**Foldable mini camera quadcopter**

**Who and why**
- For beginners from 10 up who want aerial pictures on their phone from something that travels in a coat pocket.

**Goals**
- 200,000 a year.
- Folds by hand, without tools or loose parts, to within 95 × 90 × 45 mm.
- Flying mass 68 g.
- 12 minutes in the air at 3.7 V and an average of 12 W.
- Lift of at least 1.3 times the weight at 3.7 V.
- Views ahead and straight down; the user can set the forward view from level to at least 25° down.
- Steering keeps working when the picture drops out.
- A spare battery goes in without tools.

**Use and abuse**
- Indoors and on calm dry days, 0 to 40 °C.
- Takes 8 N sideways at any rotor, and a 1 m drop onto a wooden floor.
- A blocked rotor is switched off within 0.5 s.

**Fits with**
- Our 2.4 GHz handset, and phones over WiFi.
- USB Micro-B cables (mouth 6.9 × 1.85 mm, 5 V); full charge within 2 hours.

**Standards**
- EN 71-1 and EN IEC 62115 for toys, and the radio rules for 2.4 GHz.

**Cost**
- Factory cost of 15 dollars, for a shelf price near 40.

**Who makes it**
- We make toys and small consumer goods, with our own board assembly, stamping, plastics moulding, die casting, turning, welding and printing. Regular suppliers cover motors, cells, optics, springs, gears, headed and sintered parts, foam, rubber and cables.

# The design

**Getting four rotors into a pocket**

The folded box decides most of this aircraft. It allows 95 × 90 × 45 mm, yet hovering is cheapest on large, slow rotors. I want propellers of about 79 mm, so each rotor needs an arm of about 50 mm from hinge to rotor.

If the two arms on a flank fold end to end on one level, they share 95 mm. After the pod and the hinge, about 32 mm is left between the two axes, and the spinning blade must clear the hinge. That caps the rotor's radius near 27 mm, and the ideal hovering power rises by about 45%. Side by side on one level, a folded propeller is about 22 mm wide; four of them and a 32 mm body make 120 mm, against 90.

So I stack them. The front arms hinge high and fold rearward, and the rear arms hinge low and fold forward. Legs apart, the front arms' undersides are at least 20.9 mm above the ground and the rear propellers' tops 19.6 mm, so the arms fold over the propellers with at least 1.3 mm to spare. The price is an order of folding: rear arms first, because the front legs sweep through their place.

**Where the motor lies**

A coreless motor of 7 × 16 mm has the power. Upright, each level would need 16 mm of can, 1 mm of floor and 7 mm of propeller. Two levels make 48 mm, over the 45 allowed. I lay the motor in the arm's beam, which is 9.6 mm wide, and turn the corner with an 8-tooth pinion and a 24-tooth crown gear of module 0.4. The 3:1 reduction also suits a large propeller.

Brushless motors would last longer, but each needs a three-phase drive. A brushed one needs a single MOSFET. At 15 dollars for the whole aircraft, brushed wins.

The motor gives 0.78 mN·m at its rated 1.3 A, or 0.6 mN·m per ampere. Through 3:1 at 90%, that is 2.1 mN·m at the rotor. Hovering takes about 1.1 A, or 1.8 mN·m, so the motor hovers within its rating; how hot it gets in the beam on a 40 °C day has to be measured. Full throttle takes about 1.6 A, or 2.6 mN·m. That is above the rating, so it is for bursts only, but below the 2.9 mN·m at the controller's limit of 1.8 A. A blocked motor of 0.8 ohm would draw 3.7 / 0.8 = 4.6 A. A shunt under each MOSFET therefore lets the controller hold the limit.

Below 1.8 / 4.6 = 39% pulse width a blocked motor never reaches that limit, so the threshold for a blocked rotor has to fall with the throttle. The model still has a fixed one of 1.8 A. I want half of what a blocked motor would draw, or 2.3 A times the pulse width. A free rotor stays below it: 1.1 A against 1.8 A when hovering at about 78%, and 1.6 A against 2.3 A at full throttle. No running motor may then get less than 25%, where a blocked one draws about 1.15 A against a threshold of 0.58 A. If one motor stays above its threshold for 0.3 s, the controller stops all four. Should the controller itself hang, a watchdog chip, which the flight board doesn't have yet, must cut all four gate drives after about 0.1 s and restart it with the motors off.

The rotor's 1.5 mm shaft runs in two sintered bronze bushes. Its collar stands on the lower bush, so a push on the propeller goes there and not into the teeth. In flight the gear's hub passes the lift to the upper bush.

**A hinge that also closes the body**

Each arm's 10 mm knuckle lies in a fork. The upper lug and the 3.6 mm pivot belong to the upper shell, the lower lug to the lower shell. One screw goes up through the lower lug into the pivot. Four screws thus hold four hinges and close the body, which saves parts and time.

A sideways 8 N at the rotor, 51 mm out, makes 0.41 N·m. The open stop bears on the neck's flank at a lever of about 4 mm, so it sees about 100 N. I tie that shoulder into both lugs and hold the pivot at both ends. I estimate that the hinge yields a little above 10 N at the rotor.

A 1.4 mm leaf moulded on the motor cover presses a tooth into a notch at each end of the swing. Each notch lies 0.3 mm past its stop, so the arm is held without slack and needs no separate spring. The leaf stays bent by 0.45 mm, so its grip after months in a warm place is still to be proved.

**Battery, boards and cameras**

Flying for 0.2 h at 12 W takes 2.4 Wh, which is the whole of a 650 mAh cell at 3.7 V. That cell measures 9 × 20 × 45 mm and weighs 15.5 g. A larger one would have to lift itself, in a body where its case already takes 23 of the 30 mm between the walls.

The cell gets its own case, 23 × 12 mm, which slides in on rails from the tail; a key refuses it upside down. Inside, 10.05 mm of height leaves the 9 mm cell room to swell. The charger and its USB socket are in the case too, so a spare can charge while another flies. The socket is hidden when the battery is home, so it must come out to charge. Two 5 A blades a pole carry the 7.8 A peak.

The flight board lies above the battery with its own 2.4 GHz receiver. The WiFi board lies below, over vents in the belly, so steering doesn't depend on the picture. The nose camera tilts on two pins, held by a springy acetal clamp, and the other camera is fixed in the belly.

Motor leads of 30 AWG run along the beam, up through a window in the knuckle, round the pivot and into the body, with slack for the fold. They end in keyed plugs, so an arm can be replaced without soldering.

**Making it at 200,000 a year**

That volume pays for injection moulds. Shells, arms and covers are ABS with walls of about 1 mm and 0.6° of draft on flat faces. The arms are channels open below, so they leave the mould without side cores, and a cover closes each one. The battery lid does need a side core, under its latch. Blades are polypropylene, which bends before it breaks; hubs are nylon, to grip the shaft; crown gears are acetal. The shafts are headed from 420 stainless wire, hardened and ground.

Motors come with their pinions fitted, because pressing one on against the brush cap would crush it. Cell, cameras, bushes, connectors and screws are bought. All 36 screws form their own threads in the plastic.

**Putting it together and taking it apart**

The upper shell lies on its back. In go the button, the barometer's foam, the four finished arms with their leads, the flight board and its plugs, and the translucent nose band. The lower shell arrives with both cameras and the video board, and the four hinge screws close it. Propellers push on; the battery comes last. To change a blade, one pulls the propeller off with about 30 N and undoes two screws.

**Check against the brief**

- Folded size: met without guards, about 86 × 78 × 40 mm with the blades laid along the arms. They swing freely, so the user has to lay them there.
- Folding by hand without loose parts: met as drawn, since 30 N·mm, or about 0.6 N at the rotor, moves an arm off its stop; to be tried again once the guards fold too.
- 68 g: missed. The pieces add up to an estimated 78 g. The shells, arms and battery case need thinner walls away from the hinges; whether that frees 10 g, plus what the guards and a larger cell add, has to be worked out.
- 12 W: missed. Hovering at 78 g takes about 3.9 A × 3.7 V = 14.4 W from the cell; pulse width keeps that current below the motors' own 4 × 1.1 A. At 68 g, 14.4 × (68 / 78)^1.5 gives about 12 W.
- 12 minutes: missed. With 85% of the cell used, 0.55 Ah / 3.9 A gives about 8.5 minutes. Even at 12 W, 2.4 Wh / 0.85 = 2.8 Wh calls for about 765 mAh: 3 g more, a larger case and a longer charge.
- Lift of 1.3 times the weight: to be tested. The torques above, 2.6 / 1.8, suggest 1.4 times, or about 28 g a rotor; on a nearly spent cell it falls to about 1.1.
- Views: met, ahead and down, with the forward camera tilting from 0 to 30°.
- Steering without the picture: separate radios serve it, but they sit close together; range while the WiFi sends, and pairing with the handset and phones, to be tested.
- Battery change without tools: met; 3.5 N on the latch frees it.
- Micro-B charging: the case's opening is 8.4 mm wide for a 6.9 mm mouth; whether the plug seats fully is to be tried with real cables. Within 2 hours: to be tested; at 500 mA, 650 mAh takes 1.3 h and 765 mAh 1.5 h, plus the taper.
- 8 N at a rotor, the 1 m drop, and use at 0 to 40 °C: to be tested. The hinge has little in hand, so the stress in its shoulder and lugs at 100 N has to be worked out before release.
- Blocked rotor off within 0.5 s: missed below 39% pulse width, where the fixed 1.8 A is never reached. The falling threshold would make it 0.3 s at every throttle, and the watchdog about 0.3 + 0.1 = 0.4 s if the controller hangs meanwhile; both must be added, then tested. The test must also show that a rotor spinning up doesn't trip it.
- Toy and radio standards: missed for the toy, and otherwise to be tested. The propellers have no guards, which is the first thing to settle there. Each arm needs a guard round its blades that folds flat along the beam, since a rigid ring would strike the body; its mass and folded size have to be worked out.
- 200,000 a year: the processes suit it, but 1.6 million blades and 7.2 million screws a year need a count of mould cavities and assembly stations.
- 15 dollars: not costed; parts, moulds and labour have to be added up before release. Brushed motors, shared hinge screws, moulded-on springs and moulds mostly without side cores serve it.

After safety, the mass is the first thing to work on, since flight time and lift both follow from it.

The model that follows has no guards, thinner walls, larger cell, falling threshold or watchdog yet. Next:

1. Draw the guards, and add the threshold and watchdog; they hold up its release.
2. Reweigh, then settle walls and cell, also before release. If 68 g and 12 minutes can't both be had, which matters more to the buyer?

design.py (build123d, millimetres) builds the pieces and their assembly, and ends with product, the parts list, where each made piece names the folder of its shop programs. Its other words: bodies: what moves as one, the first standing still; joins: how the copies of a body hold; joints: a tree, each at 0 in the pose drawn; stops: copies that meet at the end of a range; couples: gears, screws, belts and cables; followers: pushed along until they touch; cables: drawn only; order: each copy with the way it comes from, and how far; show: about six seconds of the product at work; limbs: a latch, tab or flap that bends as part of its piece; yearly: how many are made in a year; spec: the ratings, loads, sizes and flows of such a product; drives: what moves each axis; balances: it walks, flies, swims or balances; tolerances: datums, sizes and fits that matter, by piece. Part 1 of 3:

FILE: design.py
"""Folding mini camera quadcopter. The nose points to -y;"left" is +x."""
import functools
from math import acos, atan2, cos, degrees, pi, radians, sin, sqrt, tan

from build123d import *


SUB, KEEP = Mode.SUBTRACT, Mode.INTERSECT
FAR = 90  # beyond every piece
DRAFT, BOSS_DRAFT = 0.6, 1  # degrees: polished flat walls, and all that is round
SHUT_OFF = 3  # degrees, where the halves of a mould close on each other
PLAY = 0.15  # each side of a running fit
SLIP = 0.1  # each side of a piece that is laid in
PRESS = 0.99  # of the diameter: a plain seat, as tight as plastic bears for good
KNURL_BITE = 0.1  # on the diameter
KNURL_BAND = (-0.035, 0.035)  # of the knurl and of the bore on it, so that every pair bites

# Thread-forming screws
SCREW_D, SCREW_L, SCREW_PILOT, SCREW_HOLE = 1.2, 4, 0.95, 1.4
VIDEO_SCREW_D, VIDEO_SCREW_L, VIDEO_PILOT, VIDEO_HOLE = 1, 3, 0.8, 1.2
HINGE_SCREW_D, HINGE_SCREW_L, HINGE_PILOT, HINGE_HOLE = 1.4, 5, 1.1, 1.7
BOSS_D = 3

# Body
WALL = 1
HALF_WIDTH, SPINE_HALF, BEVEL_DEPTH, BEVEL_BLEND = 16, 12.2, 2.7, 0.8
NOSE_Y, TAIL_Y, BELLY_Z, BACK_Z, RIDGE = -39.5, 38.5, 2.7, 37.4, 0.9
BROW_R, RUMP_R, HEEL_R, CHIN_R = 7, 5.5, 7, 6.5
NOSE_LEAN = 1.5  # degrees, above and below the band
BAND_Z, BAND_H, BAND_END_Y, BAND_FLANGE = 24, 2.3, -24.5, 0.7
TAIL_SEAM_Z = 10
PANEL_START_Y, PANEL_SLOPE, PANEL_BEVEL = -31.5, 3.4, 0.45  # the sunk panel on the back, its fall in degrees, and the bevel round it
PANEL_OUTLINE = [(11, -34, 0), (9.7, 6.4, 3), (4.3, 6.4, 1.8), (2, -0.6, 2.4)]  # x, y, corner radius
SEAM_LINE, SEAM_W, SEAM_DEPTH = [(0, 10.8), (3.9, 14.7), (12.4, 11.2)], 0.4, 0.3
BUTTON_PLAN, BUTTON_PLAY = [(4.2, 9.2, 0.3), (2.2, 5.2, 2), (0, 4.3, 2)], 0.15
BUTTON_SEAT_Z, BUTTON_FLOAT, PLUNGER_Y, PLUNGER_D = 36.2, 0.3, 7, 1.8
NOTCH_HALF, NOTCH_Z, CHEEK_X = 12, 16.6, 12.5
BELLY_VENTS_Y, BELLY_VENT = range(-18, 16, 3), (11, 1.6)

# Arm hinges
HINGE_X, KNUCKLE_D = 21, 10
FORK_GAP, FORK_PLAY, UPPER_LUG_H, LOWER_LUG_H, LUG_RIM, LUG_DISH = 6.6, 0.12, 3.7, 3.3, 0.6, 0.3
OPEN_STOP, FOLDED_STOP, JAMB_ROOT = (3, 5.8), (1.4, 2.5), 3.5  # a shoulder and a jamb at the fork's root bear on the neck's flanks, so far along them
SHOULDER_REACH = 3.1, 1  # the shoulder runs on beside both lugs, so far at the lug and at its far edge
PIVOT_D, PIVOT_SPIGOT, PIVOT_SEAT_T, PIVOT_WEB_T, PIVOT_WEB_ANGLE, LUG_RIBS = 3.6, 1.2, 2.2, 2, 120, (-4.5, 4.5)
# Angles in the knuckle count from the beam's direction, toward the neck
KNUCKLE_CORES, CORE_ARC, CORE_RADII, NECK_BOSS_D, NECK_BOSS_AT = (130, 208, 286), 60, (2.85, 3.95), 3.4, (5.6, 67)
WIRE_R, WIRE_WINDOW, WIRE_SLOT, WIRE_SLOT_ASIDE = 3.4, (1.8, 3.7), 2.6, -1  # the motor's plug passes through the window
# Detent: a leaf on the motor cover, of 4.5 N/mm, presses its tooth into a notch of the lower lug
LEAF_T, LEAF_ROOT_X, LEAF_ANGLE, LEAF_TIP_W, LEAF_WAIST_R = 1.4, -35.2, 25, 3.2, 5.8
TOOTH_RADII, TOOTH_LAND, TOOTH_FREE = (3.1, 4.3), 0.3, 0.95  # flanks of 45 degrees; free, it would stand so far below the lug's face
DETENT_DEPTH, DETENT_BEYOND = 0.8, 0.3  # each notch lies beyond its stop: 1.5 N keep the arm on the stop, and 30 N mm move it on

# Arms, about the rotor's axis at the height of the motor's; +x runs outward along the beam
ARMS = {
    "front": dict(hinge_y=-17, fork_z=22.3, motor_z=26, length=51, offset=3.5, angle=-40.5, folded=90, panel_edge=0.6, panel_start=-35),
    "rear": dict(hinge_y=18.5, fork_z=7.4, motor_z=5.6, length=50.3, offset=-4.5, angle=38, folded=-90, panel_edge=-2.7, panel_start=-37),
}
ARM_WALL, BEAM_W, BEAM_LOW, BEAM_TOP, PANEL_STEP, BEAM_BEVEL = 1.1, 9.6, -3.4, 4.8, 0.4, 0.5
ROOF_Z, PANEL_END_X, NECK_KINKS, NECK_ROOTS = 3.4, -13.5, (8, 7), (115, -45)
NECK_TOP, NECK_RAMP, COLLAR_SEAM = 2.4, (10.3, 11.8), 14.2  # front arm, from its hinge
CRANK_TOP, CRANK_UNDER = (7.5, 13.5), (5.8, 12.2)  # rear arm, from its hinge
VENTS_X, VENT_W, VENT_H, VENT_DEEP, VENT_SHALLOW = (-24.3, -20.5, -16.7), 1.7, 1.4, 3, 1.3
POD_D, POD_BORE, POD_LOW, POD_TOP, POD_ROOF, POD_BEVEL, POD_BLEND = 13.6, 11.6, -5.1, 5.7, 4.6, 0.8, 0.4
POD_BOSS_D, POD_BOSS_TOP, POD_WINDOW_R, POD_WINDOW_ARC, POD_SILL = 5.4, 7.1, 3.3, 100, 3.9
EAR_D, EAR_R, EAR_ANGLES, EAR_TOP, EAR_SEAM, EAR_T, EAR_NECK, EAR_GROOVE = 3.5, 8.3, (0, 130, -130), 3.2, -2.1, 1.3, 2.4, 0.2
COVER_SCREW_X, TROUGH_END_X, TROUGH_TOP, TROUGH_LOW = -32.5, -28, -2.25, -4.6
LEG_OUT, LEG_IN, LEG_TIP_IN, LEG_W, LEG_TIP_W, FOOT_D = 2.7, -3.4, 0.1, 6.6, 5.2, 3

# Rotor drive: the motor lies in the beam, and its pinion turns a crown gear in the pod
MOTOR_D, MOTOR_L, MOTOR_SHAFT_D, MOTOR_SHAFT_L, MOTOR_NOSE_D, MOTOR_X = 7, 16, 1, 5, 2.5, -7.6  # 716 coreless motor
SADDLES_X, MOTOR_PINCH, MOTOR_CAP_DEPTH = (-10, -22.4), 0.04, 0.4
BUFFER_SIZE, BUFFER_CORNER, BUFFER_SQUEEZE, BUFFER_Z = (2.5, 3, 3), 0.5, 0.5, 1.45
MODULE, PINION_TEETH, CROWN_TEETH, PRESSURE_ANGLE, PINION_SHIFT, BACKLASH = 0.4, 8, 24, 20, 0.3, 0.22
PINION_TIP_R, PINION_ROOT_R, PINION_BORE, PINION_L, PINION_X = 2.1, 1.2, 0.98, 3, -6.6
CROWN_RADII, CROWN_TIP_Z, CROWN_ROOT_Z, CROWN_T, CROWN_HUB_D = (4.55, 5, 5.4), 1.42, 2.4, 0.9, 3.6
SHAFT_D, SHAFT_L, SHAFT_Z, SHAFT_CONE, COLLAR_D, COLLAR_T = 1.5, 16.4, -3.7, 0.3, 2.4, 0.6
GEAR_KNURL_D, GEAR_KNURL = 1.7, (2.9, 7.2)  # from the shaft's lower end
FLAT_DEPTH, FLAT_L, HUB_GRIP, HUB_GRIP_L = 0.3, 2.2, 0.1, 1.6  # the propeller pushes on and pulls off with about 30 N
HUB_BORE_BAND = 0.065  # the hub's bore may come out so much wider, and still holds the propeller against its lift
BUSH_D, BUSH_L, BUSH_PROUD, LOWER_BUSH_Z, BUSH_BOSS_D = 3, 2, 0.4, -4, 5.2
BUSH_SEAT_BAND = (-0.045, 0.025)  # the widest seat still grips its bush
END_PLAY = 0.1, 0.15  # down and up; the teeth would wedge only 0.17 down
RATIO = CROWN_TEETH / PINION_TEETH

# Propellers, from the top of the hub
HUB_TOP, HUB_W, PIVOT_R, HUB_T, HUB_GAP, PLATE_T = 14, 6.2, 5.3, 1.1, 3.9, 1
HUB_BOSS_D, HUB_BOSS_L, POST_D, EYE_D, EYE_WAIST_Z = 3.7, 6.4, 2.9, 5, -2.7
BLADE_PLAN = [(0, -2.1, 0), (34.4, -2.3, 2), (33.8, 5.9, 1.5), (10.1, 8.4, 0.8), (2.6, 2.2, 0), (0, 2.1, 0)]  # from the pivot: along, across, corner radius
BLADE_CHORD = (-2.6, 3, 8.8)  # across, at the nose, middle and tail of each section
BLADE_SECTIONS = [(-0.5, (-1.7, -2.8, -6.9), (0.6, 1.1, 0.5)), (35.5, (-3, -4.3, -7.2), (0.5, 0.8, 0.4))]  # along, camber line, thickness
# name, arm, side, direction of the hub, hand (1 turns clockwise from above)
CORNERS = [("front left", "front", 1, -128, 1), ("front right", "front", -1, -46, -1), ("rear left", "rear", 1, -42, -1), ("rear right", "rear", -1, -131, 1)]

# Nose camera, about its pivot
CAMERA_Y, CAMERA_Z, CAMERA_TILT, CAMERA_TRAVEL = -33.5, 9.1, 5, 30
CAMERA_W, CAMERA_H, CAMERA_R, CAMERA_FRONT, CAMERA_BACK, CAMERA_DRAFT = 15.8, 12.2, 2.2, -6.3, 2, 3
CAMERA_WALL, BEZEL_W, BEZEL_DEPTH, LENS_D, TRUNNION_D, TRUNNION_X = 1.15, 1.1, 0.3, 7, 2.6, 13.9
SENSOR_W, SENSOR_T, LENS_L, LENS_DOME = 8, 3, 2.8, 0.7  # camera module
RIBBON_T, RIBBON_SLOT, RIBBON_SLOT_Z, SILL_DROP, HEEL_X, HEEL_L = 0.2, 6.5, 3.7, 2.5, 1.6, 3.9
CLAMP_Z, CLAMP_SCREWS, CLAMP_PINCH = 16.8, [(9, -26.7), (-9, -26.7)], 0.2
BELLY_CAMERA_Y = 27

# Boards
BOARD_T = 0.8
FLIGHT_Z, FLIGHT_HALF, FLIGHT_Y, FLIGHT_REST_X = 25, 12, (-35.5, 19), 10.2
FLIGHT_SCREWS = [(side * x, y) for x, y in ((9, -32), (5.4, PLUNGER_Y)) for side in (1, -1)]  # the rear pair takes the push on the switch
FLIGHT_NOTCH_Y, FLIGHT_NOTCH_W, FLIGHT_NOTCH_X = -9, 2, 9.8
# Molex Pico-EZmate, 1.2 pitch, 2.5 A: the plugs press in from below
LEAD_PITCH, LEAD_SOCKET_ENDS, LEAD_SOCKET_H, LEAD_SOCKET_WALL, LEAD_SOCKET_FLOOR, LEAD_Z, LEAD_GRIP = 1.2, (-2, 2.5), 1.55, 0.5, 0.3, 0.9, 0.02
MOTOR_SOCKET_X, MOTOR_SOCKETS_Y = 8.6, {"front": -17.5, "rear": 15.8}
FLIGHT_LINK_AT, VIDEO_LINK_AT, LINK_WAYS = (0, -29.7), (4.5, -19.8), 3  # serial line, ground and supply of the video board
AERIAL_PAD, BAROMETER_AT, FOAM_SIZE, FOAM_CORNER, FOAM_SQUEEZE = (6.8, -34.2), (0, 15.2), (6, 5.5, 4), 1, 1.1
VIDEO_Z, VIDEO_HALF, VIDEO_Y, VIDEO_SCREWS = 6.1, 9.5, (-23, 16.8), [(-7.5, -13.1), (7.5, 7.2)]
WIFI_AT = (0, -2.8)
SWITCH_W, SWITCH_H, SWITCH_BODY_H, SWITCH_BUTTON_D, SWITCH_SPAN, SWITCH_LEGS, SWITCH_TRAVEL = 6, 7, 3.5, 3.5, 9, 4.5, 0.25

# Battery module
CASE_WALL, LID_T, CASE_W, CASE_H, CASE_Z, CASE_Y, CASE_LEAD_IN, CASE_CORNER = 0.95, 1, 23, 12, 10.2, (-22.1, 43.6), 0.7, 4
WELD_RIDGE_W, WELD_RIDGE_H = 0.5, 0.3
KEY_X, KEY_W, KEY_H, KEY_L, GRIP_LIP = 8.5, 1, 1, 12, 1
CELL_T, CELL_W, CELL_L, CELL_Y = 9, 20, 45, 17.1  # 902043 pouch, with its protection circuit; the case leaves it 10% to swell
CHARGER_HALF, CHARGER_Y, CHARGER_TOP = 10.3, (-20.9, -8.1), 17.2
CELL_PADS = [(0, -9.6), (-3, -9.6), (3, -9.6)]  # plus, minus, thermistor
CASE_VENTS_X, CASE_VENTS_Y, CASE_VENT = (-6, -3, 0, 3), -15.5, (7, 1.2)
PITCH, WAYS, PIN_W, CONTACT_T, CONTACT_H, PLUG_REACH = 2.5, 4, 0.6, 0.4, 2, 5  # blade connector, two blades to a pole
SOCKET_X, SOCKET_W, SOCKET_L, SOCKET_H, PLUG_T, PLUG_GAP = -2.2, 11, 7.5, 3.8, 3, 0.5
USB_Y, USB_W = -14.5, 8.4  # opening for a USB Micro-B socket
CHARGE_LAMP_AT, CHARGE_WINDOW_D = (6.2, -18.6), 1.6
LATCH_W, LATCH_T, LATCH_ROOT_Y, LATCH_GAPS, LATCH_TRAVEL, BARB_H, BARB_GAP = 11, 1.4, 25, (1, 1.8), 4.6, 0.8, 0.3  # 3.5 N on its end frees it
RAIL_X, RAIL_W, RAIL_TOP, GUIDES_Y = 10, 0.9, 13.5, (-15, 4, 25.5)

BAND_TOP = BAND_Z + BAND_H
LUG_ROOF = FORK_GAP + UPPER_LUG_H - LUG_DISH - WALL  # above the lower lug
COVER_SEAT_Z = BEAM_LOW + LEAF_T
COLLAR_Z = LOWER_BUSH_Z + BUSH_L + END_PLAY[0]
BUFFER_X = MOTOR_X - MOTOR_L + MOTOR_CAP_DEPTH + BUFFER_SQUEEZE - BUFFER_SIZE[2]
FLIGHT_TOP = FLIGHT_Z + BOARD_T
CASE_TOP = CASE_Z + CASE_H
LID_Z = CASE_TOP - LID_T
FLOOR_Z = BELLY_Z + WALL
CONTACT_Z = CHARGER_TOP + 1.2
PLUG_Y = CASE_Y[0] - PLUG_GAP - PLUG_T / 2
SOCKET_PINS_Y = CASE_Y[0] + SOCKET_L + 1.3
PINS_X = [SOCKET_X + PITCH * (k - (WAYS - 1) / 2) for k in range(WAYS)]
MODULE_BACK = CAMERA_FRONT + BEZEL_DEPTH + LENS_L + SENSOR_T
BULKHEAD_Y = CAMERA_Y + CAMERA_BACK * cos(radians(CAMERA_TRAVEL)) + CAMERA_H / 2 * sin(radians(CAMERA_TRAVEL))  # stops the camera's tilt


def slope(angle):
    return tan(radians(angle))


def polar(r, angle, about=(0, 0)):
    return about[0] + r * cos(radians(angle)), about[1] + r * sin(radians(angle))


def both_sides(half):
    """A whole outline from its half at +x."""
    return [*half, *((-p[0], *p[1:]) for p in reversed(half) if p[0])]


def outline(points):
    """A face through corners (x, y) or (x, y, radius)."""
    with BuildSketch() as sketch:
        with BuildLine():
            Polyline(*(p[:2] for p in points), close=True)
        make_face()
        for p in points:
            if len(p) > 2 and p[2] > 0:
                fillet(sketch.vertices().sort_by_distance((p[0], p[1], 0))[0], p[2])
    return sketch.face()


def grown(face, amount):
    with BuildSketch() as sketch:
        add(face)
        if amount:
            offset(amount=amount, kind=Kind.INTERSECTION)
    return sketch.face()


def sector(r0, r1, direction, arc):
    with BuildSketch() as sketch:
        with BuildLine():
            inner = CenterArc((0, 0), r0, direction - arc / 2, arc)
            outer = CenterArc((0, 0), r1, direction - arc / 2, arc)
            Line(inner @ 0, outer @ 0)
            Line(inner @ 1, outer @ 1)
        make_face()
    return sketch.face()


def rounded(w, h, r):
    return outline([(x * w / 2, y * h / 2, r) for x, y in ((1, -1), (1, 1), (-1, 1), (-1, -1))])


def pad(face, z0, z1, draft=0, mode=Mode.ADD):
    """Extrudes a plan from z0 to z1; it narrows by the draft on its way."""
    face = outline(face) if isinstance(face, list) else face
    if draft < 0:
        return pad(grown(face, abs(z1 - z0) * slope(-draft)), z1, z0, -draft, mode)
    prism = extrude(face, amount=abs(z1 - z0), taper=draft, mode=Mode.PRIVATE)
    add(Pos(0, 0, z0) * (prism if prism.center().Z * (z1 - z0) > 0 else prism.mirror(Plane.XY)), mode=mode)


def across(points, x0, x1, mode=Mode.ADD):
    """Extrudes an outline in (y, z) along x."""
    extrude(Plane.YZ.offset(x0) * outline(points), amount=x1 - x0, dir=(1, 0, 0), mode=mode)


def along(points, y0, y1, mode=Mode.ADD):
    """Extrudes an outline in (x, z) along y."""
    extrude(Plane.XZ.offset(-y0) * outline(points), amount=y1 - y0, dir=(0, 1, 0), mode=mode)


def block(x0, x1, y0, y1, z0, z1, draft=0, mode=Mode.ADD):
    pad([(x0, y0), (x1, y0), (x1, y1), (x0, y1)], z0, z1, draft, mode)


def boss(spots, d, z0, z1, draft=0, mode=Mode.ADD):
    """Round bosses or holes of diameter d at z0, which narrow by the draft toward z1."""
    h, other = abs(z1 - z0), d / 2 - abs(z1 - z0) * slope(draft)
    with Locations(*((x, y, (z0 + z1) / 2) for x, y in spots)):
        if draft:
            Cone(*((d / 2, other) if z1 > z0 else (other, d / 2)), h, mode=mode)
        else:
            Cylinder(d / 2, h, mode=mode)


def rod(d, x0, x1, y=0, z=0, mode=Mode.ADD):
    with Locations(((x0 + x1) / 2, y, z)):
        Cylinder(d / 2, abs(x1 - x0), rotation=(0, 90, 0), mode=mode)


def lead_in(spots, d, z, way, size=0.3):
    """Chamfers the mouths of bores that run from z in the direction way."""
    boss(spots, d + 2 * size, z, z + way * (size + 0.05), 45, SUB)


def stroke(line, width):
    """A narrow band along a line that is symmetric about x = 0."""
    with BuildSketch() as sketch:
        with BuildLine():
            add(line)
            offset(amount=width / 2, side=Side.BOTH)
        make_face()
    return sketch.face()


# ---------------------------------------------------------------- body

def nose_y(z, way):
    return NOSE_Y + way * (z - BAND_Z) * slope(NOSE_LEAN)


def tail_y(z, way):
    return TAIL_Y - way * (z - TAIL_SEAM_Z) * slope(DRAFT)


def flank_x(z, way):
    """The flanks of the upper (way 1) and lower (-1) shell agree at the band."""
    return HALF_WIDTH - (BAND_Z - ARMS["rear"]["fork_z"] + way * (z - BAND_Z)) * slope(DRAFT)


@functools.cache
def hull(way, inset=0):
    """The body's skin with the draft of the upper (way 1) or lower (-1) shell, or a skin so far inside it."""
    bevel = BEVEL_DEPTH / (HALF_WIDTH - SPINE_HALF)
    edge, overshoot = SPINE_HALF - inset * tan(atan2(bevel, 1) / 2), HALF_WIDTH + 0.5 - SPINE_HALF

    def side_view(x, shrink, lift=0):
        top, low = BACK_Z + lift - shrink, BELLY_Z + shrink - 10 * (way > 0)
        corners = [(nose_y(low, way) + shrink, low, CHIN_R), (tail_y(low, way) - shrink, low, HEEL_R), (tail_y(top, way) - shrink, top, RUMP_R), (nose_y(top, way) + shrink, top, BROW_R)]
        return Plane.YZ.offset(x) * outline([(y, z, r - shrink) for y, z, r in corners])

    outer = inset + overshoot * bevel
    with BuildPart() as skin:
        loft([side_view(-edge - overshoot, outer), side_view(-edge, inset), side_view(0, inset, RIDGE * (way > 0)), side_view(edge, inset), side_view(edge + overshoot, outer)], ruled=True)
        along(both_sides([(flank_x(z, way) - inset, z) for z in (-10, 45)]), -FAR, FAR, KEEP)
        if not inset:
            fillet([e for e in skin.edges() if e.bounding_box().size.X < 1 and abs(e.center().X) > 1], BEVEL_BLEND)
    return skin.part


def back_z(x):
    return BACK_Z + RIDGE * (1 - abs(x) / SPINE_HALF)


def roof(drop, y0, y1, fall=0):
    """All that lies above the ridged back, lowered by drop at y0 and falling rearward from there."""
    section = outline(both_sides([(0, back_z(0) - drop), (HALF_WIDTH, back_z(HALF_WIDTH) - drop), (HALF_WIDTH, 50)]))
    return Solid.extrude(Plane.XZ.offset(-y0) * section, (0, y1 - y0, -(y1 - y0) * slope(fall)))


@functools.cache
def sunk_panel(grow=0):
    """What the panel on the back takes away, or that and a wall round it."""
    start = PANEL_OUTLINE[0][1] - 2
    with BuildPart() as panel:
        pad(grown(outline(both_sides(PANEL_OUTLINE)), grow), BACK_Z - 5, BACK_Z + 2)
        add(roof(grow + (start - PANEL_START_Y) * slope(PANEL_SLOPE), start, 12, PANEL_SLOPE), mode=KEEP)
    return panel.part


def panel_bevel():
    """What the bevel round the panel takes away; it runs out where the panel does."""
    start, over = PANEL_OUTLINE[0][1] - 2, 0.1
    back = Location((0, 0, back_z(0)), (0, degrees(atan2(RIDGE, SPINE_HALF)), 0))
    with BuildPart(mode=Mode.PRIVATE) as cone:
        pad(grown(outline(both_sides(PANEL_OUTLINE)), PANEL_BEVEL + over), over, -PANEL_BEVEL - over, 45)
    with BuildPart() as bevel:
        add(back * cone.part)
        split(bisect_by=Plane.YZ)
        mirror(about=Plane.YZ)
        add(roof((start - PANEL_START_Y) * slope(PANEL_SLOPE), start, 12, PANEL_SLOPE), mode=KEEP)
    return bevel.part


@functools.cache
def room(way):
    """The inside of the upper (way 1) or lower (-1) shell."""
    with BuildPart() as inside:
        add(hull(way, WALL))
        if way > 0:
            add(sunk_panel(WALL), mode=SUB)
    return inside.part


def seam(band_z):
    """The shells' joint from the side: along the band, down behind the front hinge, and aft along the belly."""
    front, rear, half = ARMS["front"], ARMS["rear"], KNUCKLE_D / 2 + 0.6
    steps = [(BAND_END_Y, band_z, BAND_Z), (front["hinge_y"] - half, BAND_Z, front["fork_z"]), (front["hinge_y"] + half + 1.2, front["fork_z"], rear["fork_z"])]
    line = [(-FAR, band_z)]
    for y, high, low in steps:
        if high > low:
            line += [(y, high), (y + (high - low) * slope(SHUT_OFF), low)]
    rise = rear["hinge_y"] + half
    return [*line, (rise, rear["fork_z"]), (rise + 0.5, TAIL_SEAM_Z), (FAR, TAIL_SEAM_Z)]


def lug_plan(arm, side, root, grow=0):
    """A hinge lug from above: round about the hinge, and straight from there to x = root."""
    y, r = ARMS[arm]["hinge_y"], KNUCKLE_D / 2 + grow
    with BuildSketch() as sketch:
        with BuildLine():
            Polyline((side * HINGE_X, y - r), (side * root, y - r), (side * root, y + r), (side * HINGE_X, y + r))
            ThreePointArc((side * HINGE_X, y + r), (side * (HINGE_X + r), y), (side * HINGE_X, y - r))
        make_face()
    return sketch.face()


def by_hinge(arm, side, points):
    """Points about a hinge, given outward from the body and toward the side where the open arm's neck lies."""
    return [(side * (HINGE_X + out), ARMS[arm]["hinge_y"] + neck_side(arm) * aside) for out, aside in points]


def stop_face(arm, end):
    """Two points on the flank of the neck that leads when the arm opens (end 0) or folds (end 1), about the hinge at the top of the fork."""
    a, way = ARMS[arm], (1, -1)[end]
    root, kink = Vector(polar(KNUCKLE_D / 2 - 0.2, NECK_ROOTS[end])), Vector(NECK_KINKS[end], abs(a["offset"]) + way * BEAM_W / 2)
    run, lean = (kink - root).normalized(), (a["fork_z"] + FORK_GAP - a["motor_z"] - BEAM_LOW) * slope(DRAFT)
    spots = (root + run * s + run.rotate(Axis.Z, -way * 90) * lean for s in (OPEN_STOP, FOLDED_STOP)[end])
    return [tuple(spot.rotate(Axis.Z, abs(a["angle"]) - end * swing(arm)))[:2] for spot in spots]


def stop_plan(arm, side, end, root):
    """The shoulder (end 0) or the jamb (end 1) from above, from x = root outward."""
    near, far = stop_face(arm, end)
    return by_hinge(arm, side, [(root - HINGE_X, (near[1], -JAMB_ROOT)[end]), near, far, (root - HINGE_X, far[1])])


@functools.cache
def shoulder(arm, side):
    """The open arm's stop; the shells' seam parts it, and each part ties into its own lug."""
    plan, low = stop_plan(arm, side, 0, HALF_WIDTH - 2 * WALL), ARMS[arm]["fork_z"]
    high, ends = low + FORK_GAP, list(zip((plan[0][1], plan[-1][1]), SHOULDER_REACH))
    with BuildPart() as stop:
        for z in (high + UPPER_LUG_H, low - LOWER_LUG_H):
            pad(plan, high, z, DRAFT)
        across([*((y, high + reach) for y, reach in ends), *((y, low - reach) for y, reach in ends[::-1])], -FAR, FAR, KEEP)
    return stop.part


@functools.cache
def fork_relief(arm, side):
    """The room under an upper lug and round its two stops, where the flank leans the other way."""
    top, drop = ARMS[arm]["fork_z"] + FORK_GAP, FORK_GAP + 1
    fore, aft = (stop_face(arm, end)[1][1] + margin for end, margin in ((0, 0.6), (1, -0.6)))
    levels = [(top - fall, flank_x(top, 1) - 0.05 - fall * slope(DRAFT), fall * slope(SHUT_OFF)) for fall in (0, drop)]
    with BuildPart() as relief:
        loft([Pos(0, 0, z) * lug_plan(arm, side, root, grow) for z, root, grow in levels], ruled=True)
        loft([Pos(0, 0, z) * outline(by_hinge(arm, side, [(root - HINGE_X, aft - grow), (grow, aft - grow), (grow, fore + grow), (root - HINGE_X, fore + grow)])) for z, root, grow in levels], ruled=True)
    return relief.part


@functools.cache
def lug_room(arm, side):
    """The hollow of an upper lug, and the slot that lets the motor's leads into the body."""
    y, low = ARMS[arm]["hinge_y"] + neck_side(arm) * WIRE_SLOT_ASIDE, ARMS[arm]["fork_z"]
    top = low + LUG_ROOF
    with BuildPart() as hollow:
        pad(lug_plan(arm, side, HALF_WIDTH + 0.1, -WALL), low - 1, top)
        across([(y - WIRE_SLOT / 2 - 0.5, low - 1), (y + WIRE_SLOT / 2 + 0.5, low - 1), (y + WIRE_SLOT / 2, top), (y - WIRE_SLOT / 2, top)], side * (HALF_WIDTH - 2), side * (HALF_WIDTH + 1))
    return hollow.part


def latch_top(y):
    """The battery's latch rises from its root to its end."""
    return CASE_TOP + LATCH_T + LATCH_GAPS[0] + (LATCH_GAPS[1] - LATCH_GAPS[0]) * (y - LATCH_ROOT_Y) / (CASE_Y[1] - LATCH_ROOT_Y)


def battery_door():
    half, top, latch = CASE_W / 2 + PLAY, CASE_TOP + PLAY, LATCH_W / 2 + 2 * PLAY
    return both_sides([(half + (top - TAIL_SEAM_Z + 1) * slope(SHUT_OFF), TAIL_SEAM_Z - 1), (half, top), (latch + 0.2, top), (latch, latch_top(TAIL_Y) + PLAY)])


def key_notch():
    """The sill lets the battery's key pass, so that the battery goes in one way only."""
    low = CASE_Z - KEY_H - 2 * PLAY
    return [(KEY_X + way * (KEY_W / 2 + gap), z) for way, gap, z in ((-1, 0.3, low), (1, 0.3, low), (1, 0.5, CASE_Z), (-1, 0.5, CASE_Z))]


def hinges():
    return [(arm, side, (side * HINGE_X, ARMS[arm]["hinge_y"])) for _, arm, side, _, _ in CORNERS]


def heading(angle, side):
    return angle if side > 0 else 180 - angle


def neck_side(arm):
    """The side of a left arm's knuckle that its neck leaves by."""
    return -1 if ARMS[arm]["offset"] > 0 else 1


def tooth_section(tip_z, top_z, aside=0):
    """Across a detent's tooth, or its notch."""
    return [(y + aside, z) for y, z in both_sides([(TOOTH_LAND / 2, tip_z), (TOOTH_LAND / 2 + top_z - tip_z, top_z)])]


def detent_notches(arm, side):
    """Where the leaf's tooth stands in the lower lug, open and folded."""
    a, way, notches = ARMS[arm], side * neck_side(arm), []
    for end, beyond in (("angle", way * DETENT_BEYOND), ("folded", -way * DETENT_BEYOND)):
        with BuildPart(mode=Mode.PRIVATE) as notch:
            across(tooth_section(-DETENT_DEPTH, 0.1, beyond), CORE_RADII[0], KNUCKLE_D / 2 + 1)
        notches.append(Location((side * HINGE_X, a["hinge_y"], a["fork_z"]), (0, 0, heading(a[end] + neck_side(arm) * LEAF_ANGLE, side))) * notch.part)
    return notches


def pivot_d(below_root):
    return PIVOT_D - 2 * below_root * slope(DRAFT)


def make_upper_shell():
    with BuildPart() as shell:
        for arm, side, _ in hinges():
            under = ARMS[arm]["fork_z"] + FORK_GAP
            pad(lug_plan(arm, side, HALF_WIDTH - WALL), under, under + UPPER_LUG_H, DRAFT)
            pad(lug_plan(arm, side, HALF_WIDTH - 2 * WALL, -LUG_RIM), under + UPPER_LUG_H - LUG_DISH, under + UPPER_LUG_H, mode=SUB)
        add(hull(1))
        add(sunk_panel(), mode=SUB)
        add(panel_bevel(), mode=SUB)
        for arm, side, _ in hinges():
            low = ARMS[arm]["fork_z"]
            add([fork_relief(arm, side), lug_room(arm, side)], mode=SUB)
            add(shoulder(arm, side))
            pad(stop_plan(arm, side, 1, HALF_WIDTH - WALL), low + FORK_GAP, low - 1, DRAFT)
        add(room(1), mode=SUB)
        across([*seam(BAND_TOP), (FAR, -20), (-FAR, -20)], -FAR, FAR, SUB)
        along(battery_door(), TAIL_Y - 3, FAR, SUB)
        # hinge pivots, webbed to the shoulders; they also take the screws that close the body
        for arm, side, at in hinges():
            low = ARMS[arm]["fork_z"]
            tip, web = low - PIVOT_SPIGOT, [polar(way * PIVOT_WEB_T / 2, PIVOT_WEB_ANGLE + 90, polar(r, PIVOT_WEB_ANGLE)) for r, way in ((0, 1), (5.6, 1), (4.8, -1), (0, -1))]
            boss([at], PIVOT_D, low + LUG_ROOF, tip + 0.25, DRAFT)
            boss([at], pivot_d(low + LUG_ROOF - tip - 0.25), tip + 0.25, tip, 45)
            pad(by_hinge(arm, side, web), low + LUG_ROOF, low + FORK_GAP + SLIP)
            boss([at], HINGE_PILOT, tip, tip + HINGE_SCREW_L - 0.3, mode=SUB)
        add(upper_fittings())
        # seam across the back
        with BuildPart(mode=SUB):
            pad(stroke(Wire.make_polygon(both_sides(SEAM_LINE[::-1]), close=False), SEAM_W), BACK_Z - 1, BACK_Z + 2)
            add(roof(SEAM_DEPTH, 0, 20), mode=KEEP)
        pad(button_plan(), BUTTON_SEAT_Z - 0.1, BACK_Z + 2, mode=SUB)
    return shell.part


def button_plan(grow=0):
    return grown(outline(both_sides(BUTTON_PLAN[::-1])), grow)


def make_power_button():
    """Its stem stands on the switch and holds it flush with the back; two tabs keep it in."""
    tabs = BUTTON_SEAT_Z - BUTTON_FLOAT
    under = tabs - WALL
    with BuildPart() as button:
        pad(button_plan(-BUTTON_PLAY), under, BACK_Z + 2)
        add(roof(0, 0, 20), mode=SUB)
        block(-3, 3, PLUNGER_Y + 1, BUTTON_PLAN[0][1] + 0.9, under, tabs)
        block(-0.9, 0.9, BUTTON_PLAN[-1][1] - 0.7, PLUNGER_Y, under, tabs)
        boss([(0, PLUNGER_Y)], PLUNGER_D, under, FLIGHT_TOP + SWITCH_H, BOSS_DRAFT)
    return button.part


@functools.cache
def upper_fittings():
    """The button's collar, bosses and rests for the flight board, the battery's upper rails and ribs behind the lugs."""
    with BuildPart() as fittings:
        pad(button_plan(WALL), BUTTON_SEAT_Z, BACK_Z + 1)
        boss(FLIGHT_SCREWS, BOSS_D, FLIGHT_TOP, BACK_Z + 1, -BOSS_DRAFT)
        boss(FLIGHT_SCREWS, SCREW_PILOT, FLIGHT_TOP, FLIGHT_TOP + 4, mode=SUB)
        for turn in (0, 90):  # a cross that presses the foam on the barometer
            pad(Location((*BAROMETER_AT, 0), (0, 0, turn)) * rounded(FOAM_SIZE[1] - 1, 0.9, 0), FLIGHT_TOP + FOAM_SIZE[2] - FOAM_SQUEEZE, BACK_Z + 1, -DRAFT)
        # rails keep the battery down from the door to the board, and a rib with a ramp beyond
        over = CASE_TOP + PLAY
        for side in (1, -1):
            block(side * RAIL_X, side * (RAIL_X + RAIL_W), FLIGHT_Y[1] + 2, TAIL_Y, over, BACK_Z + 1, -DRAFT)
            block(side * (FLIGHT_NOTCH_X + 0.4), side * (HALF_WIDTH + 1), FLIGHT_NOTCH_Y - 0.5, FLIGHT_NOTCH_Y + 0.5, over, BACK_Z + 1, -DRAFT)
        across([(FLIGHT_NOTCH_Y, over), (FLIGHT_NOTCH_Y + 1, over), (FLIGHT_NOTCH_Y + 1, over + 1)], -HALF_WIDTH - 1, HALF_WIDTH + 1, SUB)
        for arm, side, (_, y) in hinges():
            for rib in (y + aside for aside in LUG_RIBS):
                if arm == "rear":
                    block(side * (FLIGHT_HALF + 1.2), side * (HALF_WIDTH + 1), rib - 0.45, rib + 0.45, ARMS[arm]["fork_z"] + 1.6, BACK_Z + 1, -DRAFT)
                if rib < FLIGHT_Y[1]:  # backs the board where a plug is pressed in
                    block(side * FLIGHT_REST_X, side * (HALF_WIDTH + 1), rib - 0.45, rib + 0.45, FLIGHT_TOP, BACK_Z + 1, -DRAFT)
        add(hull(1, WALL / 2), mode=KEEP)
        add(sunk_panel(WALL / 2), mode=SUB)
    return fittings.part


@functools.cache
def lower_fittings():
    """Camera bay, bosses, battery rails and the belly camera's pocket."""
    with BuildPart() as fittings:
        # bulkhead behind the camera, upright where the camera meets it
        lean = (CLAMP_Z - CAMERA_Z) * slope(DRAFT * 2)
        across([(BULKHEAD_Y, 0), (BULKHEAD_Y + WALL + 0.3, 0), (BULKHEAD_Y + WALL + 0.1, CLAMP_Z - 0.2), (BULKHEAD_Y + lean, CLAMP_Z - 0.2), (BULKHEAD_Y, CAMERA_Z - 3.8)], -HALF_WIDTH, HALF_WIDTH)
        along(both_sides([(RIBBON_SLOT / 2, CAMERA_Z - SILL_DROP), (RIBBON_SLOT / 2 + 0.6, CLAMP_Z)]), BULKHEAD_Y - 1, BULKHEAD_Y + 2, SUB)
        for side in (1, -1):
            block(side * (CHEEK_X - 0.1), side * (CHEEK_X + WALL + 0.1), NOSE_Y, BULKHEAD_Y + 0.7, 0, CAMERA_Z - SLIP, DRAFT)
            # the battery runs on a rail from the door, and home against the rail's raised front end
            rail, home = (side * RAIL_X, side * (RAIL_X + RAIL_W), BULKHEAD_Y + 0.5), CASE_Y[0] + (LID_Z - RAIL_TOP) * slope(DRAFT)
            block(*rail, TAIL_Y, CASE_Z, 0, -DRAFT)
            block(*rail, home, RAIL_TOP, 0, -DRAFT)
            # guides with a lead-in keep it midway, and lead the upper shell's wall home
            inner, outer = CASE_W / 2 + SLIP, HALF_WIDTH - WALL - SLIP
            for y, rim in zip(GUIDES_Y, (RAIL_TOP, ARMS["rear"]["fork_z"], TAIL_SEAM_Z)):  # tied to the wall as high as that goes
                pad([(side * x, y + dy) for x, dy in ((inner, -0.5), (outer, -0.5), (outer, 0.5), (inner + 0.8, 0.5), (inner, -0.1))], RAIL_TOP, 0, -DRAFT)
                block(side * (RAIL_X + 0.5), side * (HALF_WIDTH + 1), y - 0.5, y + 0.5, min(rim, CASE_Z - 0.5), 0, -DRAFT)
                if rim < RAIL_TOP:
                    along([(side * (outer - 0.8), RAIL_TOP), (side * (outer + 0.2), RAIL_TOP), (side * (outer + 0.2), RAIL_TOP - 1.7)], y - 1, y + 1, SUB)
            for y in (ARMS["front"]["hinge_y"] + rib for rib in LUG_RIBS):  # behind the front lug
                block(side * (CASE_W / 2 + 1.6), side * (HALF_WIDTH + 1), y - 0.45, y + 0.45, ARMS["front"]["fork_z"] - 0.3, 0, -DRAFT)
        across([(TAIL_Y - 3, CASE_Z), (TAIL_Y, CASE_Z), (TAIL_Y, TAIL_SEAM_Z - 0.2)], -HALF_WIDTH, HALF_WIDTH, SUB)
        boss(CLAMP_SCREWS, BOSS_D, CLAMP_Z, 0, -BOSS_DRAFT)
        boss(VIDEO_SCREWS, BOSS_D, VIDEO_Z, 0, -BOSS_DRAFT)
        boss([(-x, y) for x, y in VIDEO_SCREWS], BOSS_D / 2, VIDEO_Z, 0, -BOSS_DRAFT)
        boss([(0, BELLY_CAMERA_Y)], LENS_D + 2 * WALL, BELLY_Z + LENS_DOME + LENS_L, 0, -BOSS_DRAFT)
        add(hull(-1, WALL / 2), mode=KEEP)
    return fittings.part


def camera_notch():
    return both_sides([(CHEEK_X, 0), (NOTCH_HALF, NOTCH_Z)])


@functools.cache
def lower_lug_room(arm, side):
    """A lower lug is cored out from below."""
    with BuildPart() as hollow:
        pad(lug_plan(arm, side, HALF_WIDTH + 0.6, -WALL), ARMS[arm]["fork_z"] - LOWER_LUG_H - 1, ARMS[arm]["fork_z"] - PIVOT_SEAT_T)
    return hollow.part


def make_lower_shell():
    with BuildPart() as shell:
        add(hull(-1))
        for arm, side, at in hinges():
            top = ARMS[arm]["fork_z"]
            pad(lug_plan(arm, side, SPINE_HALF + 1 if arm == "rear" else HALF_WIDTH - WALL), top, top - LOWER_LUG_H, DRAFT)
            add(shoulder(arm, side))
            add(lower_lug_room(arm, side), mode=SUB)
        add(room(-1), mode=SUB)
        across([*seam(BAND_Z), (FAR, 50), (-FAR, 50)], -FAR, FAR, SUB)
        along(camera_notch(), -FAR, BULKHEAD_Y, SUB)
        add(lower_fittings())
        for arm, side, at in hinges():
            top = ARMS[arm]["fork_z"]
            socket = pivot_d(LUG_ROOF) + 2 * SLIP
            boss([at], socket, top, top - PIVOT_SPIGOT, DRAFT, SUB)
            lead_in([at], socket, top, -1, 0.25)
            boss([at], HINGE_HOLE, top, top - LOWER_LUG_H, mode=SUB)
            add(detent_notches(arm, side), mode=SUB)
        along(key_notch(), TAIL_Y - 3, FAR, SUB)
        rod(TRUNNION_D, -CHEEK_X - WALL - 0.3, CHEEK_X + WALL + 0.3, CAMERA_Y, CAMERA_Z, SUB)
        boss(CLAMP_SCREWS, SCREW_PILOT, CLAMP_Z, CLAMP_Z - 4, mode=SUB)
        boss(VIDEO_SCREWS, VIDEO_PILOT, VIDEO_Z, BELLY_Z + 0.6, mode=SUB)
        boss([(0, BELLY_CAMERA_Y)], LENS_D + SLIP, 0, CASE_Z, mode=SUB)
        with BuildSketch():
            with Locations(*((0, y) for y in BELLY_VENTS_Y)):
                SlotOverall(*BELLY_VENT)
        extrude(amount=FLOOR_Z + 0.1, mode=SUB)
    return shell.part


def band_plan(inset, end_y):
    """The nose in plan, so far inside the skin at the band."""
    turn = atan2(BEVEL_DEPTH, HALF_WIDTH - SPINE_HALF)
    x = flank_x(BAND_Z, 1)
    corner_y = NOSE_Y + (x - SPINE_HALF) * tan(turn)
    blend = 0 if inset else BEVEL_BLEND
    return both_sides([(SPINE_HALF - inset * tan(turn / 2), NOSE_Y + inset, blend), (x - inset, corner_y + inset * tan(pi / 4 - turn / 2), blend), (x - inset, end_y)])


def make_nose_band():
    """A light guide between the shells; its flange lies behind both."""
    with BuildPart() as band:
        pad(band_plan(0, BAND_END_Y - SLIP), BAND_Z, BAND_TOP - PLAY)
        pad(band_plan(WALL + PLAY, BAND_END_Y - SLIP), BAND_Z - BAND_FLANGE, BAND_TOP + BAND_FLANGE)
        pad(band_plan(2 * (WALL + PLAY), 0), BAND_Z - 2, BAND_TOP + 2, mode=SUB)
    return band.part


# ---------------------------------------------------------------- cameras

def camera_section(y, inset=0):
    """The housing's section at y; it is fullest at the pivot."""
    shrink = inset + max(-y, 0) * slope(CAMERA_DRAFT)
    return Plane.XZ.offset(-y) * rounded(CAMERA_W - 2 * shrink, CAMERA_H - 2 * shrink, CAMERA_R - inset)


@functools.cache
def camera_room():
    with BuildPart() as inside:
        loft([camera_section(y, CAMERA_WALL) for y in (CAMERA_FRONT + BEZEL_DEPTH + CAMERA_WALL, 0, CAMERA_BACK + 1)], ruled=True)
    return inside.part


def make_camera_housing():
    face_y = CAMERA_FRONT + BEZEL_DEPTH
    with BuildPart() as housing:
        loft([camera_section(y) for y in (CAMERA_FRONT, 0, CAMERA_BACK)], ruled=True)
        fillet(housing.faces().sort_by(Axis.Y)[0].edges(), 0.35)
        rod(TRUNNION_D, -TRUNNION_X, TRUNNION_X)
        for side in (1, -1):  # collars that keep it midway between the cheeks
            rod(TRUNNION_D + 0.8, side * (CHEEK_X - 1.1), side * (CHEEK_X - 0.2))
        extrude(camera_section(CAMERA_FRONT, BEZEL_W), amount=BEZEL_DEPTH, dir=(0, 1, 0), mode=SUB)
        add(camera_room(), mode=SUB)
        with BuildSketch(Plane.XZ.offset(-face_y - 0.5)):  # seat of the module
            Circle(LENS_D / 2 + CAMERA_WALL)
        extrude(amount=0.5 - LENS_L)
        with BuildSketch(Plane.XZ):
            Circle((LENS_D + SLIP) / 2)
        extrude(amount=-CAMERA_FRONT, mode=SUB)
    return housing.part


def make_camera_back():
    """Closes the housing and leaves a slot for the ribbon; two heels land on the bulkhead's sill when the camera looks straight ahead."""
    with BuildPart() as back:
        extrude(camera_section(CAMERA_BACK, CAMERA_WALL + 0.06), amount=CAMERA_WALL, dir=(0, -1, 0))
        for side in (1, -1):
            block(side * 2.5, side * 3.5, MODULE_BACK, CAMERA_BACK - 0.5, -2.5, 2.5)
        with BuildSketch(Plane.XZ.offset(-CAMERA_BACK)):
            with Locations(*((side * HEEL_X, -SILL_DROP / 2) for side in (1, -1))):
                Rectangle(CAMERA_WALL, SILL_DROP + 0.06)
        extrude(amount=-HEEL_L, taper=DRAFT)
        block(-RIBBON_SLOT / 2, RIBBON_SLOT / 2, 0, CAMERA_BACK + 1, RIBBON_SLOT_Z, CAMERA_H, mode=SUB)
    return back.part


def make_camera_module():
    """Sensor block and lens; the lens's rim lies on z = 0 and looks along +z."""
    with BuildPart() as module:
        block(-SENSOR_W / 2, SENSOR_W / 2, -SENSOR_W / 2, SENSOR_W / 2, -LENS_L, -LENS_L - SENSOR_T)
        boss([(0, 0)], LENS_D, 0, -LENS_L)
        with BuildSketch(Plane.XZ):
            with BuildLine():
                RadiusArc((0, LENS_DOME), (LENS_D / 2 - 0.4, 0), LENS_D)
                Polyline((LENS_D / 2 - 0.4, 0), (0, 0), (0, LENS_DOME))
            make_face()
        revolve(axis=Axis.Z)
    return module.part


def clamp_top():
    return CLAMP_Z + WALL


def make_camera_clamp():
    """Roofs the camera's bay; screwed down at the back, it is a leaf spring that presses the trunnions into their saddles."""
    front, back = NOSE_Y + WALL + 0.5, CLAMP_SCREWS[0][1] + BOSS_D / 2 + 0.4
    outer = CHEEK_X + WALL + 0.2
    with BuildPart() as clamp:
        pad(both_sides([(outer - 2, front), (outer, front + 1.9), (outer, BULKHEAD_Y - 0.3), (CLAMP_SCREWS[0][0] + 2, back), (CLAMP_SCREWS[0][0] - 2, back), (RIBBON_SLOT / 2 + 1, BULKHEAD_Y - 0.3)]), CLAMP_Z, clamp_top())
        for side in (1, -1):
            block(side * (CHEEK_X - 0.05), side * outer, front + 1.9, BULKHEAD_Y - 0.3, CLAMP_Z, CAMERA_Z + SLIP, DRAFT)
        rod(TRUNNION_D, -HALF_WIDTH, HALF_WIDTH, CAMERA_Y, CAMERA_Z - CLAMP_PINCH, SUB)
        boss(CLAMP_SCREWS, SCREW_HOLE, CLAMP_Z, clamp_top(), mode=SUB)
    return clamp.part


# ---------------------------------------------------------------- arms

def knuckle_at(arm):
    return -ARMS[arm]["length"], ARMS[arm]["offset"]


def knuckle_z(arm):
    low = ARMS[arm]["fork_z"] + FORK_PLAY - ARMS[arm]["motor_z"]
    return low, low + FORK_GAP - 2 * FORK_PLAY


def leaf_frame(arm):
    """From the hinge along the detent's leaf, and the way of the leads above it."""
    return Location((*knuckle_at(arm), 0), (0, 0, neck_side(arm) * LEAF_ANGLE))


def from_knuckle(arm, length, width):
    """A radial slot that starts at the ring round the pivot."""
    return leaf_frame(arm) * Pos(CORE_RADII[0] + length / 2, 0) * rounded(length, width, 0)


def swing(arm):
    return abs(ARMS[arm]["folded"] - ARMS[arm]["angle"])


def ears():
    return [polar(EAR_R, angle) for angle in EAR_ANGLES]


def beam_plan(arm, inset=0):
    """Beam and neck from above; the neck bends aside to the knuckle."""
    at, way, half, r = knuckle_at(arm), -neck_side(arm), BEAM_W / 2, KNUCKLE_D / 2 - 0.2
    plan = outline([(0, -way * half), (at[0] + NECK_KINKS[0], -way * half), *(polar(r, -way * angle, at) for angle in NECK_ROOTS), (at[0] + NECK_KINKS[1], way * half, 3), (0, way * half)])
    return grown(plan, -inset)


def beam_top(arm):
    """The top of neck and beam from the side."""
    x, (_, high) = knuckle_at(arm)[0], knuckle_z(arm)
    start, end, level = (*NECK_RAMP, NECK_TOP) if arm == "front" else (*CRANK_TOP, high - 0.2)
    return [(x - KNUCKLE_D, level), (x + start, level), (x + end, BEAM_TOP), (POD_D, BEAM_TOP)]


def beam_under(arm):
    """Their underside; the rear arm is cranked down past its lower lug."""
    x, (low, _) = knuckle_at(arm)[0], knuckle_z(arm)
    level = max(low, BEAM_LOW)
    return [(x - KNUCKLE_D, level), (x + CRANK_UNDER[0], level), (x + CRANK_UNDER[1], BEAM_LOW), (POD_D, BEAM_LOW)]


@functools.cache
def arm_room(arm):
    """The channel under the beam and neck, the pod's chamber, and in the knuckle its cores and the way for leaf and leads."""
    at, (low, high), top = knuckle_at(arm), knuckle_z(arm), beam_top(arm)
    neck_roof, lag = top[0][1] - ARM_WALL, 0.7 if arm == "front" else -0.2
    with BuildPart() as inside:
        pad(beam_plan(arm, ARM_WALL - 0.03), POD_LOW - 1, max(high, BEAM_TOP), DRAFT)
        along([(top[0][0], neck_roof), (top[1][0] + lag, neck_roof), (top[2][0] + lag, ROOF_Z), (POD_D, ROOF_Z), (POD_D, POD_LOW - 1), (top[0][0], POD_LOW - 1)], -FAR, FAR, KEEP)
        boss([at], KNUCKLE_D - 0.1, low, high + 1, -BOSS_DRAFT, SUB)
        boss([polar(NECK_BOSS_AT[0], neck_side(arm) * NECK_BOSS_AT[1], at)], NECK_BOSS_D, max(low, BEAM_LOW), high + 1, -BOSS_DRAFT, SUB)  # backs the neck at the open stop
        for angle in KNUCKLE_CORES:
            pad(Pos(*at) * sector(*CORE_RADII, neck_side(arm) * angle, CORE_ARC), low, high - ARM_WALL, BOSS_DRAFT)
        pad(from_knuckle(arm, WIRE_WINDOW[0] + 0.8, WIRE_WINDOW[1]), low, neck_roof, BOSS_DRAFT)
        pad(from_knuckle(arm, *WIRE_WINDOW), low, high, BOSS_DRAFT)
        with BuildSketch(Plane.XZ):
            r = POD_BORE / 2
            Polygon((0, POD_LOW - 1), (r + 0.02, POD_LOW - 1), (r - 0.17, POD_ROOF - 0.4), (r - 0.6, POD_ROOF), (0, POD_ROOF), align=None)
        revolve(axis=Axis.Z)
        rod(MOTOR_D + 0.1, MOTOR_X - MOTOR_L - 0.1, MOTOR_X)
    return inside.part

@functools.cache
def under_ears():
    """The room under each ear of the pod, where the cover's ear comes to lie."""
    with BuildPart() as space:
        boss(ears(), EAR_D + 0.1, EAR_SEAM, POD_LOW - 1, -SHUT_OFF)
        for angle in EAR_ANGLES:
            pad(Rot(0, 0, angle) * outline(both_sides([(EAR_NECK / 2 + SLIP, POD_D / 2 - 2), (EAR_NECK / 2 + SLIP, EAR_R)])).rotate(Axis.Z, -90), EAR_SEAM, POD_LOW - 1, -SHUT_OFF)
    return space.part


def vents(side, depth, z0, z1):
    """Three notches in one long edge of the beam, open at z0."""
    ends = [(x, side * (BEAM_W / 2 - depth + VENT_W / 2)) for x in VENTS_X]
    mouth, floor = VENT_W / 2, VENT_W / 2 - abs(z1 - z0) * slope(BOSS_DRAFT)
    with BuildPart() as slots:
        boss(ends, VENT_W, z0, z1, BOSS_DRAFT)
        for x, y in ends:
            along([(x - mouth, z0), (x + mouth, z0), (x + floor, z1), (x - floor, z1)], y, side * (BEAM_W / 2 + 1.5))
    return slots.part


def lower_vents():
    return [vents(side, VENT_SHALLOW + 0.6, POD_LOW - 1, BEAM_LOW + VENT_H) for side in (1, -1)]


@functools.cache
def left_arm(arm):
    a, at, (low, high), half = ARMS[arm], knuckle_at(arm), knuckle_z(arm), BEAM_W / 2
    with BuildPart() as part:
        # beam and neck
        pad(beam_plan(arm), BEAM_LOW, max(high, BEAM_TOP), DRAFT)
        along([*beam_under(arm), *beam_top(arm)[::-1]], -FAR, FAR, KEEP)
        # stepped panel, bevelled edges and vents
        pad([(a["panel_start"], -BEAM_W), (a["panel_start"], a["panel_edge"]), (PANEL_END_X - 1, a["panel_edge"]), (PANEL_END_X + 1, BEAM_W), (0, BEAM_W), (0, -BEAM_W)], BEAM_TOP - PANEL_STEP, BEAM_TOP + 0.1, mode=SUB)
        for side in (1, -1):
            edge = BEAM_TOP - PANEL_STEP - BEAM_BEVEL
            across([(side * half, edge), (side * (half - 1), edge + 1), (side * half, edge + 1)], beam_top(arm)[2][0], 0, SUB)
            add(vents(side, VENT_DEEP if side < 0 and arm == "front" else VENT_SHALLOW + 0.3, BEAM_TOP + 0.1, BEAM_TOP - PANEL_STEP - VENT_H), mode=SUB)
        if arm == "front":
            block(at[0] + COLLAR_SEAM, at[0] + COLLAR_SEAM + SEAM_W, -BEAM_W, BEAM_W, BEAM_TOP - SEAM_DEPTH, BEAM_TOP + 1, mode=SUB)
            for side in (1, -1):
                block(at[0] + COLLAR_SEAM, at[0] + COLLAR_SEAM + SEAM_W, side * (half - SEAM_DEPTH / 2), side * BEAM_W, BEAM_TOP, BEAM_LOW, mode=SUB)
        # pod with its bearing boss, two windows and three ears
        with BuildSketch(Plane.XZ):
            r = POD_D / 2 - (POD_TOP - POD_LOW) * slope(BOSS_DRAFT)
            add(outline([(0, POD_LOW), (POD_D / 2, POD_LOW, POD_BLEND), (r, POD_TOP - POD_BEVEL), (r - POD_BEVEL, POD_TOP), (POD_BOSS_D / 2 + 0.03, POD_TOP), (POD_BOSS_D / 2, POD_BOSS_TOP - 0.4), (POD_BOSS_D / 2 - 0.4, POD_BOSS_TOP), (0, POD_BOSS_TOP)]))
        revolve(axis=Axis.Z)
        pad(sector(POD_WINDOW_R, POD_D, 0, POD_WINDOW_ARC), POD_SILL, POD_TOP + 1, mode=SUB)
        pad(sector(POD_WINDOW_R, POD_D / 2 - ARM_WALL - 0.7, 180, POD_WINDOW_ARC), POD_SILL, POD_TOP + 1, mode=SUB)
        for angle, ear in zip(EAR_ANGLES, ears()):
            boss([ear], EAR_D, EAR_SEAM, EAR_TOP - 0.5, BOSS_DRAFT)
            boss([ear], EAR_D - 2 * (EAR_TOP - 0.5 - EAR_SEAM) * slope(BOSS_DRAFT), EAR_TOP - 0.5, EAR_TOP, 45)
            pad(Rot(0, 0, angle) * Pos(EAR_R - 1, 0) * rounded(2, EAR_NECK, 0), EAR_SEAM, EAR_TOP - 0.6, DRAFT)
        boss([at], KNUCKLE_D, low, high, BOSS_DRAFT)
        add([arm_room(arm), under_ears(), *lower_vents()], mode=SUB)
        pad(from_knuckle(arm, KNUCKLE_D / 2, WIRE_WINDOW[1]), beam_top(arm)[0][1], high, mode=SUB)
        # motor seat: two saddles, a rib in front of the can and one behind its rubber buffer
        for x in SADDLES_X:
            block(x - 0.6, x + 0.6, 0.4 - half, half - 0.4, ROOF_Z + 0.4, 1, DRAFT)
        rod(MOTOR_D, MOTOR_X - MOTOR_L, MOTOR_X, mode=SUB)
        block(MOTOR_X, MOTOR_X + 1.9, 0.4 - half, half - 0.4, ROOF_Z + 0.4, CROWN_ROOT_Z + 0.2)
        block(BUFFER_X - ARM_WALL, BUFFER_X + 0.03, 0.4 - half, half - 0.4, ROOF_Z + 0.4, BUFFER_Z - BUFFER_SIZE[0] / 2, DRAFT)
        boss([(COVER_SCREW_X, 0)], BOSS_D, COVER_SEAT_Z, ROOF_Z + 0.3, -BOSS_DRAFT)
        for side in (1, -1):  # the detent's leaf bends over these ribs
            block(LEAF_ROOT_X, LEAF_ROOT_X + 1, side * (half - ARM_WALL - 0.9), side * (half - 0.4), COVER_SEAT_Z, ROOF_Z + 0.3, -DRAFT)
        boss([(COVER_SCREW_X, 0)], SCREW_PILOT, COVER_SEAT_Z, COVER_SEAT_Z + SCREW_L, mode=SUB)
        boss(ears(), SCREW_PILOT, EAR_SEAM, EAR_SEAM + SCREW_L - 0.6, mode=SUB)
        boss([(0, 0)], BUSH_D * PRESS, POD_ROOF, POD_ROOF + BUSH_L - BUSH_PROUD, mode=SUB)
        lead_in([(0, 0)], BUSH_D * PRESS, POD_ROOF, 1)
        boss([(0, 0)], SHAFT_D + 0.5, POD_BOSS_TOP, POD_ROOF, BOSS_DRAFT, SUB)
        bore = pivot_d(LUG_ROOF - FORK_GAP + FORK_PLAY) + 2 * SLIP
        boss([at], bore, high, low, DRAFT, SUB)
        lead_in([at], bore, high, -1)
    return part.part


def make_front_left_arm():
    return left_arm("front")


def make_front_right_arm():
    return mirror(left_arm("front"), Plane.XZ)


def make_rear_left_arm():
    return left_arm("rear")


def make_rear_right_arm():
    return mirror(left_arm("rear"), Plane.XZ)


def make_motor_buffer():
    """Rubber, drawn free; it presses the can against the front rib and keeps it from turning."""
    with BuildPart() as buffer:
        with BuildSketch():
            RectangleRounded(*BUFFER_SIZE[:2], BUFFER_CORNER)
        extrude(amount=BUFFER_SIZE[2])
    return buffer.part


def detent_leaf(arm):
    """Runs under the neck to the knuckle; drawn free, so its tooth stands 0.45 into the notch's flank."""
    under, way, half = beam_under(arm), neck_side(arm), BEAM_W / 2 - ARM_WALL - SLIP - PLAY
    tip = [tuple((leaf_frame(arm) * Pos(r, way * aside * LEAF_TIP_W / 2)).position)[:2] for r, aside in ((LEAF_WAIST_R, -1), (TOOTH_RADII[0], -1), (TOOTH_RADII[0], 1), (LEAF_WAIST_R, 1))]
    lag = LEAF_T * tan(atan2(under[1][1] - under[2][1], under[2][0] - under[1][0]) / 2)
    with BuildPart(mode=Mode.PRIVATE) as tooth:
        across(tooth_section(knuckle_z(arm)[0] - FORK_PLAY - TOOTH_FREE, under[0][1]), *TOOTH_RADII)
    with BuildPart() as leaf:
        pad([(LEAF_ROOT_X, -way * half), *tip, (LEAF_ROOT_X, way * half)], BEAM_LOW, BEAM_TOP)
        along([*under, *((x + lag, z + LEAF_T) for x, z in under[::-1])], -FAR, FAR, KEEP)
        add(leaf_frame(arm) * tooth.part)
    return leaf.part
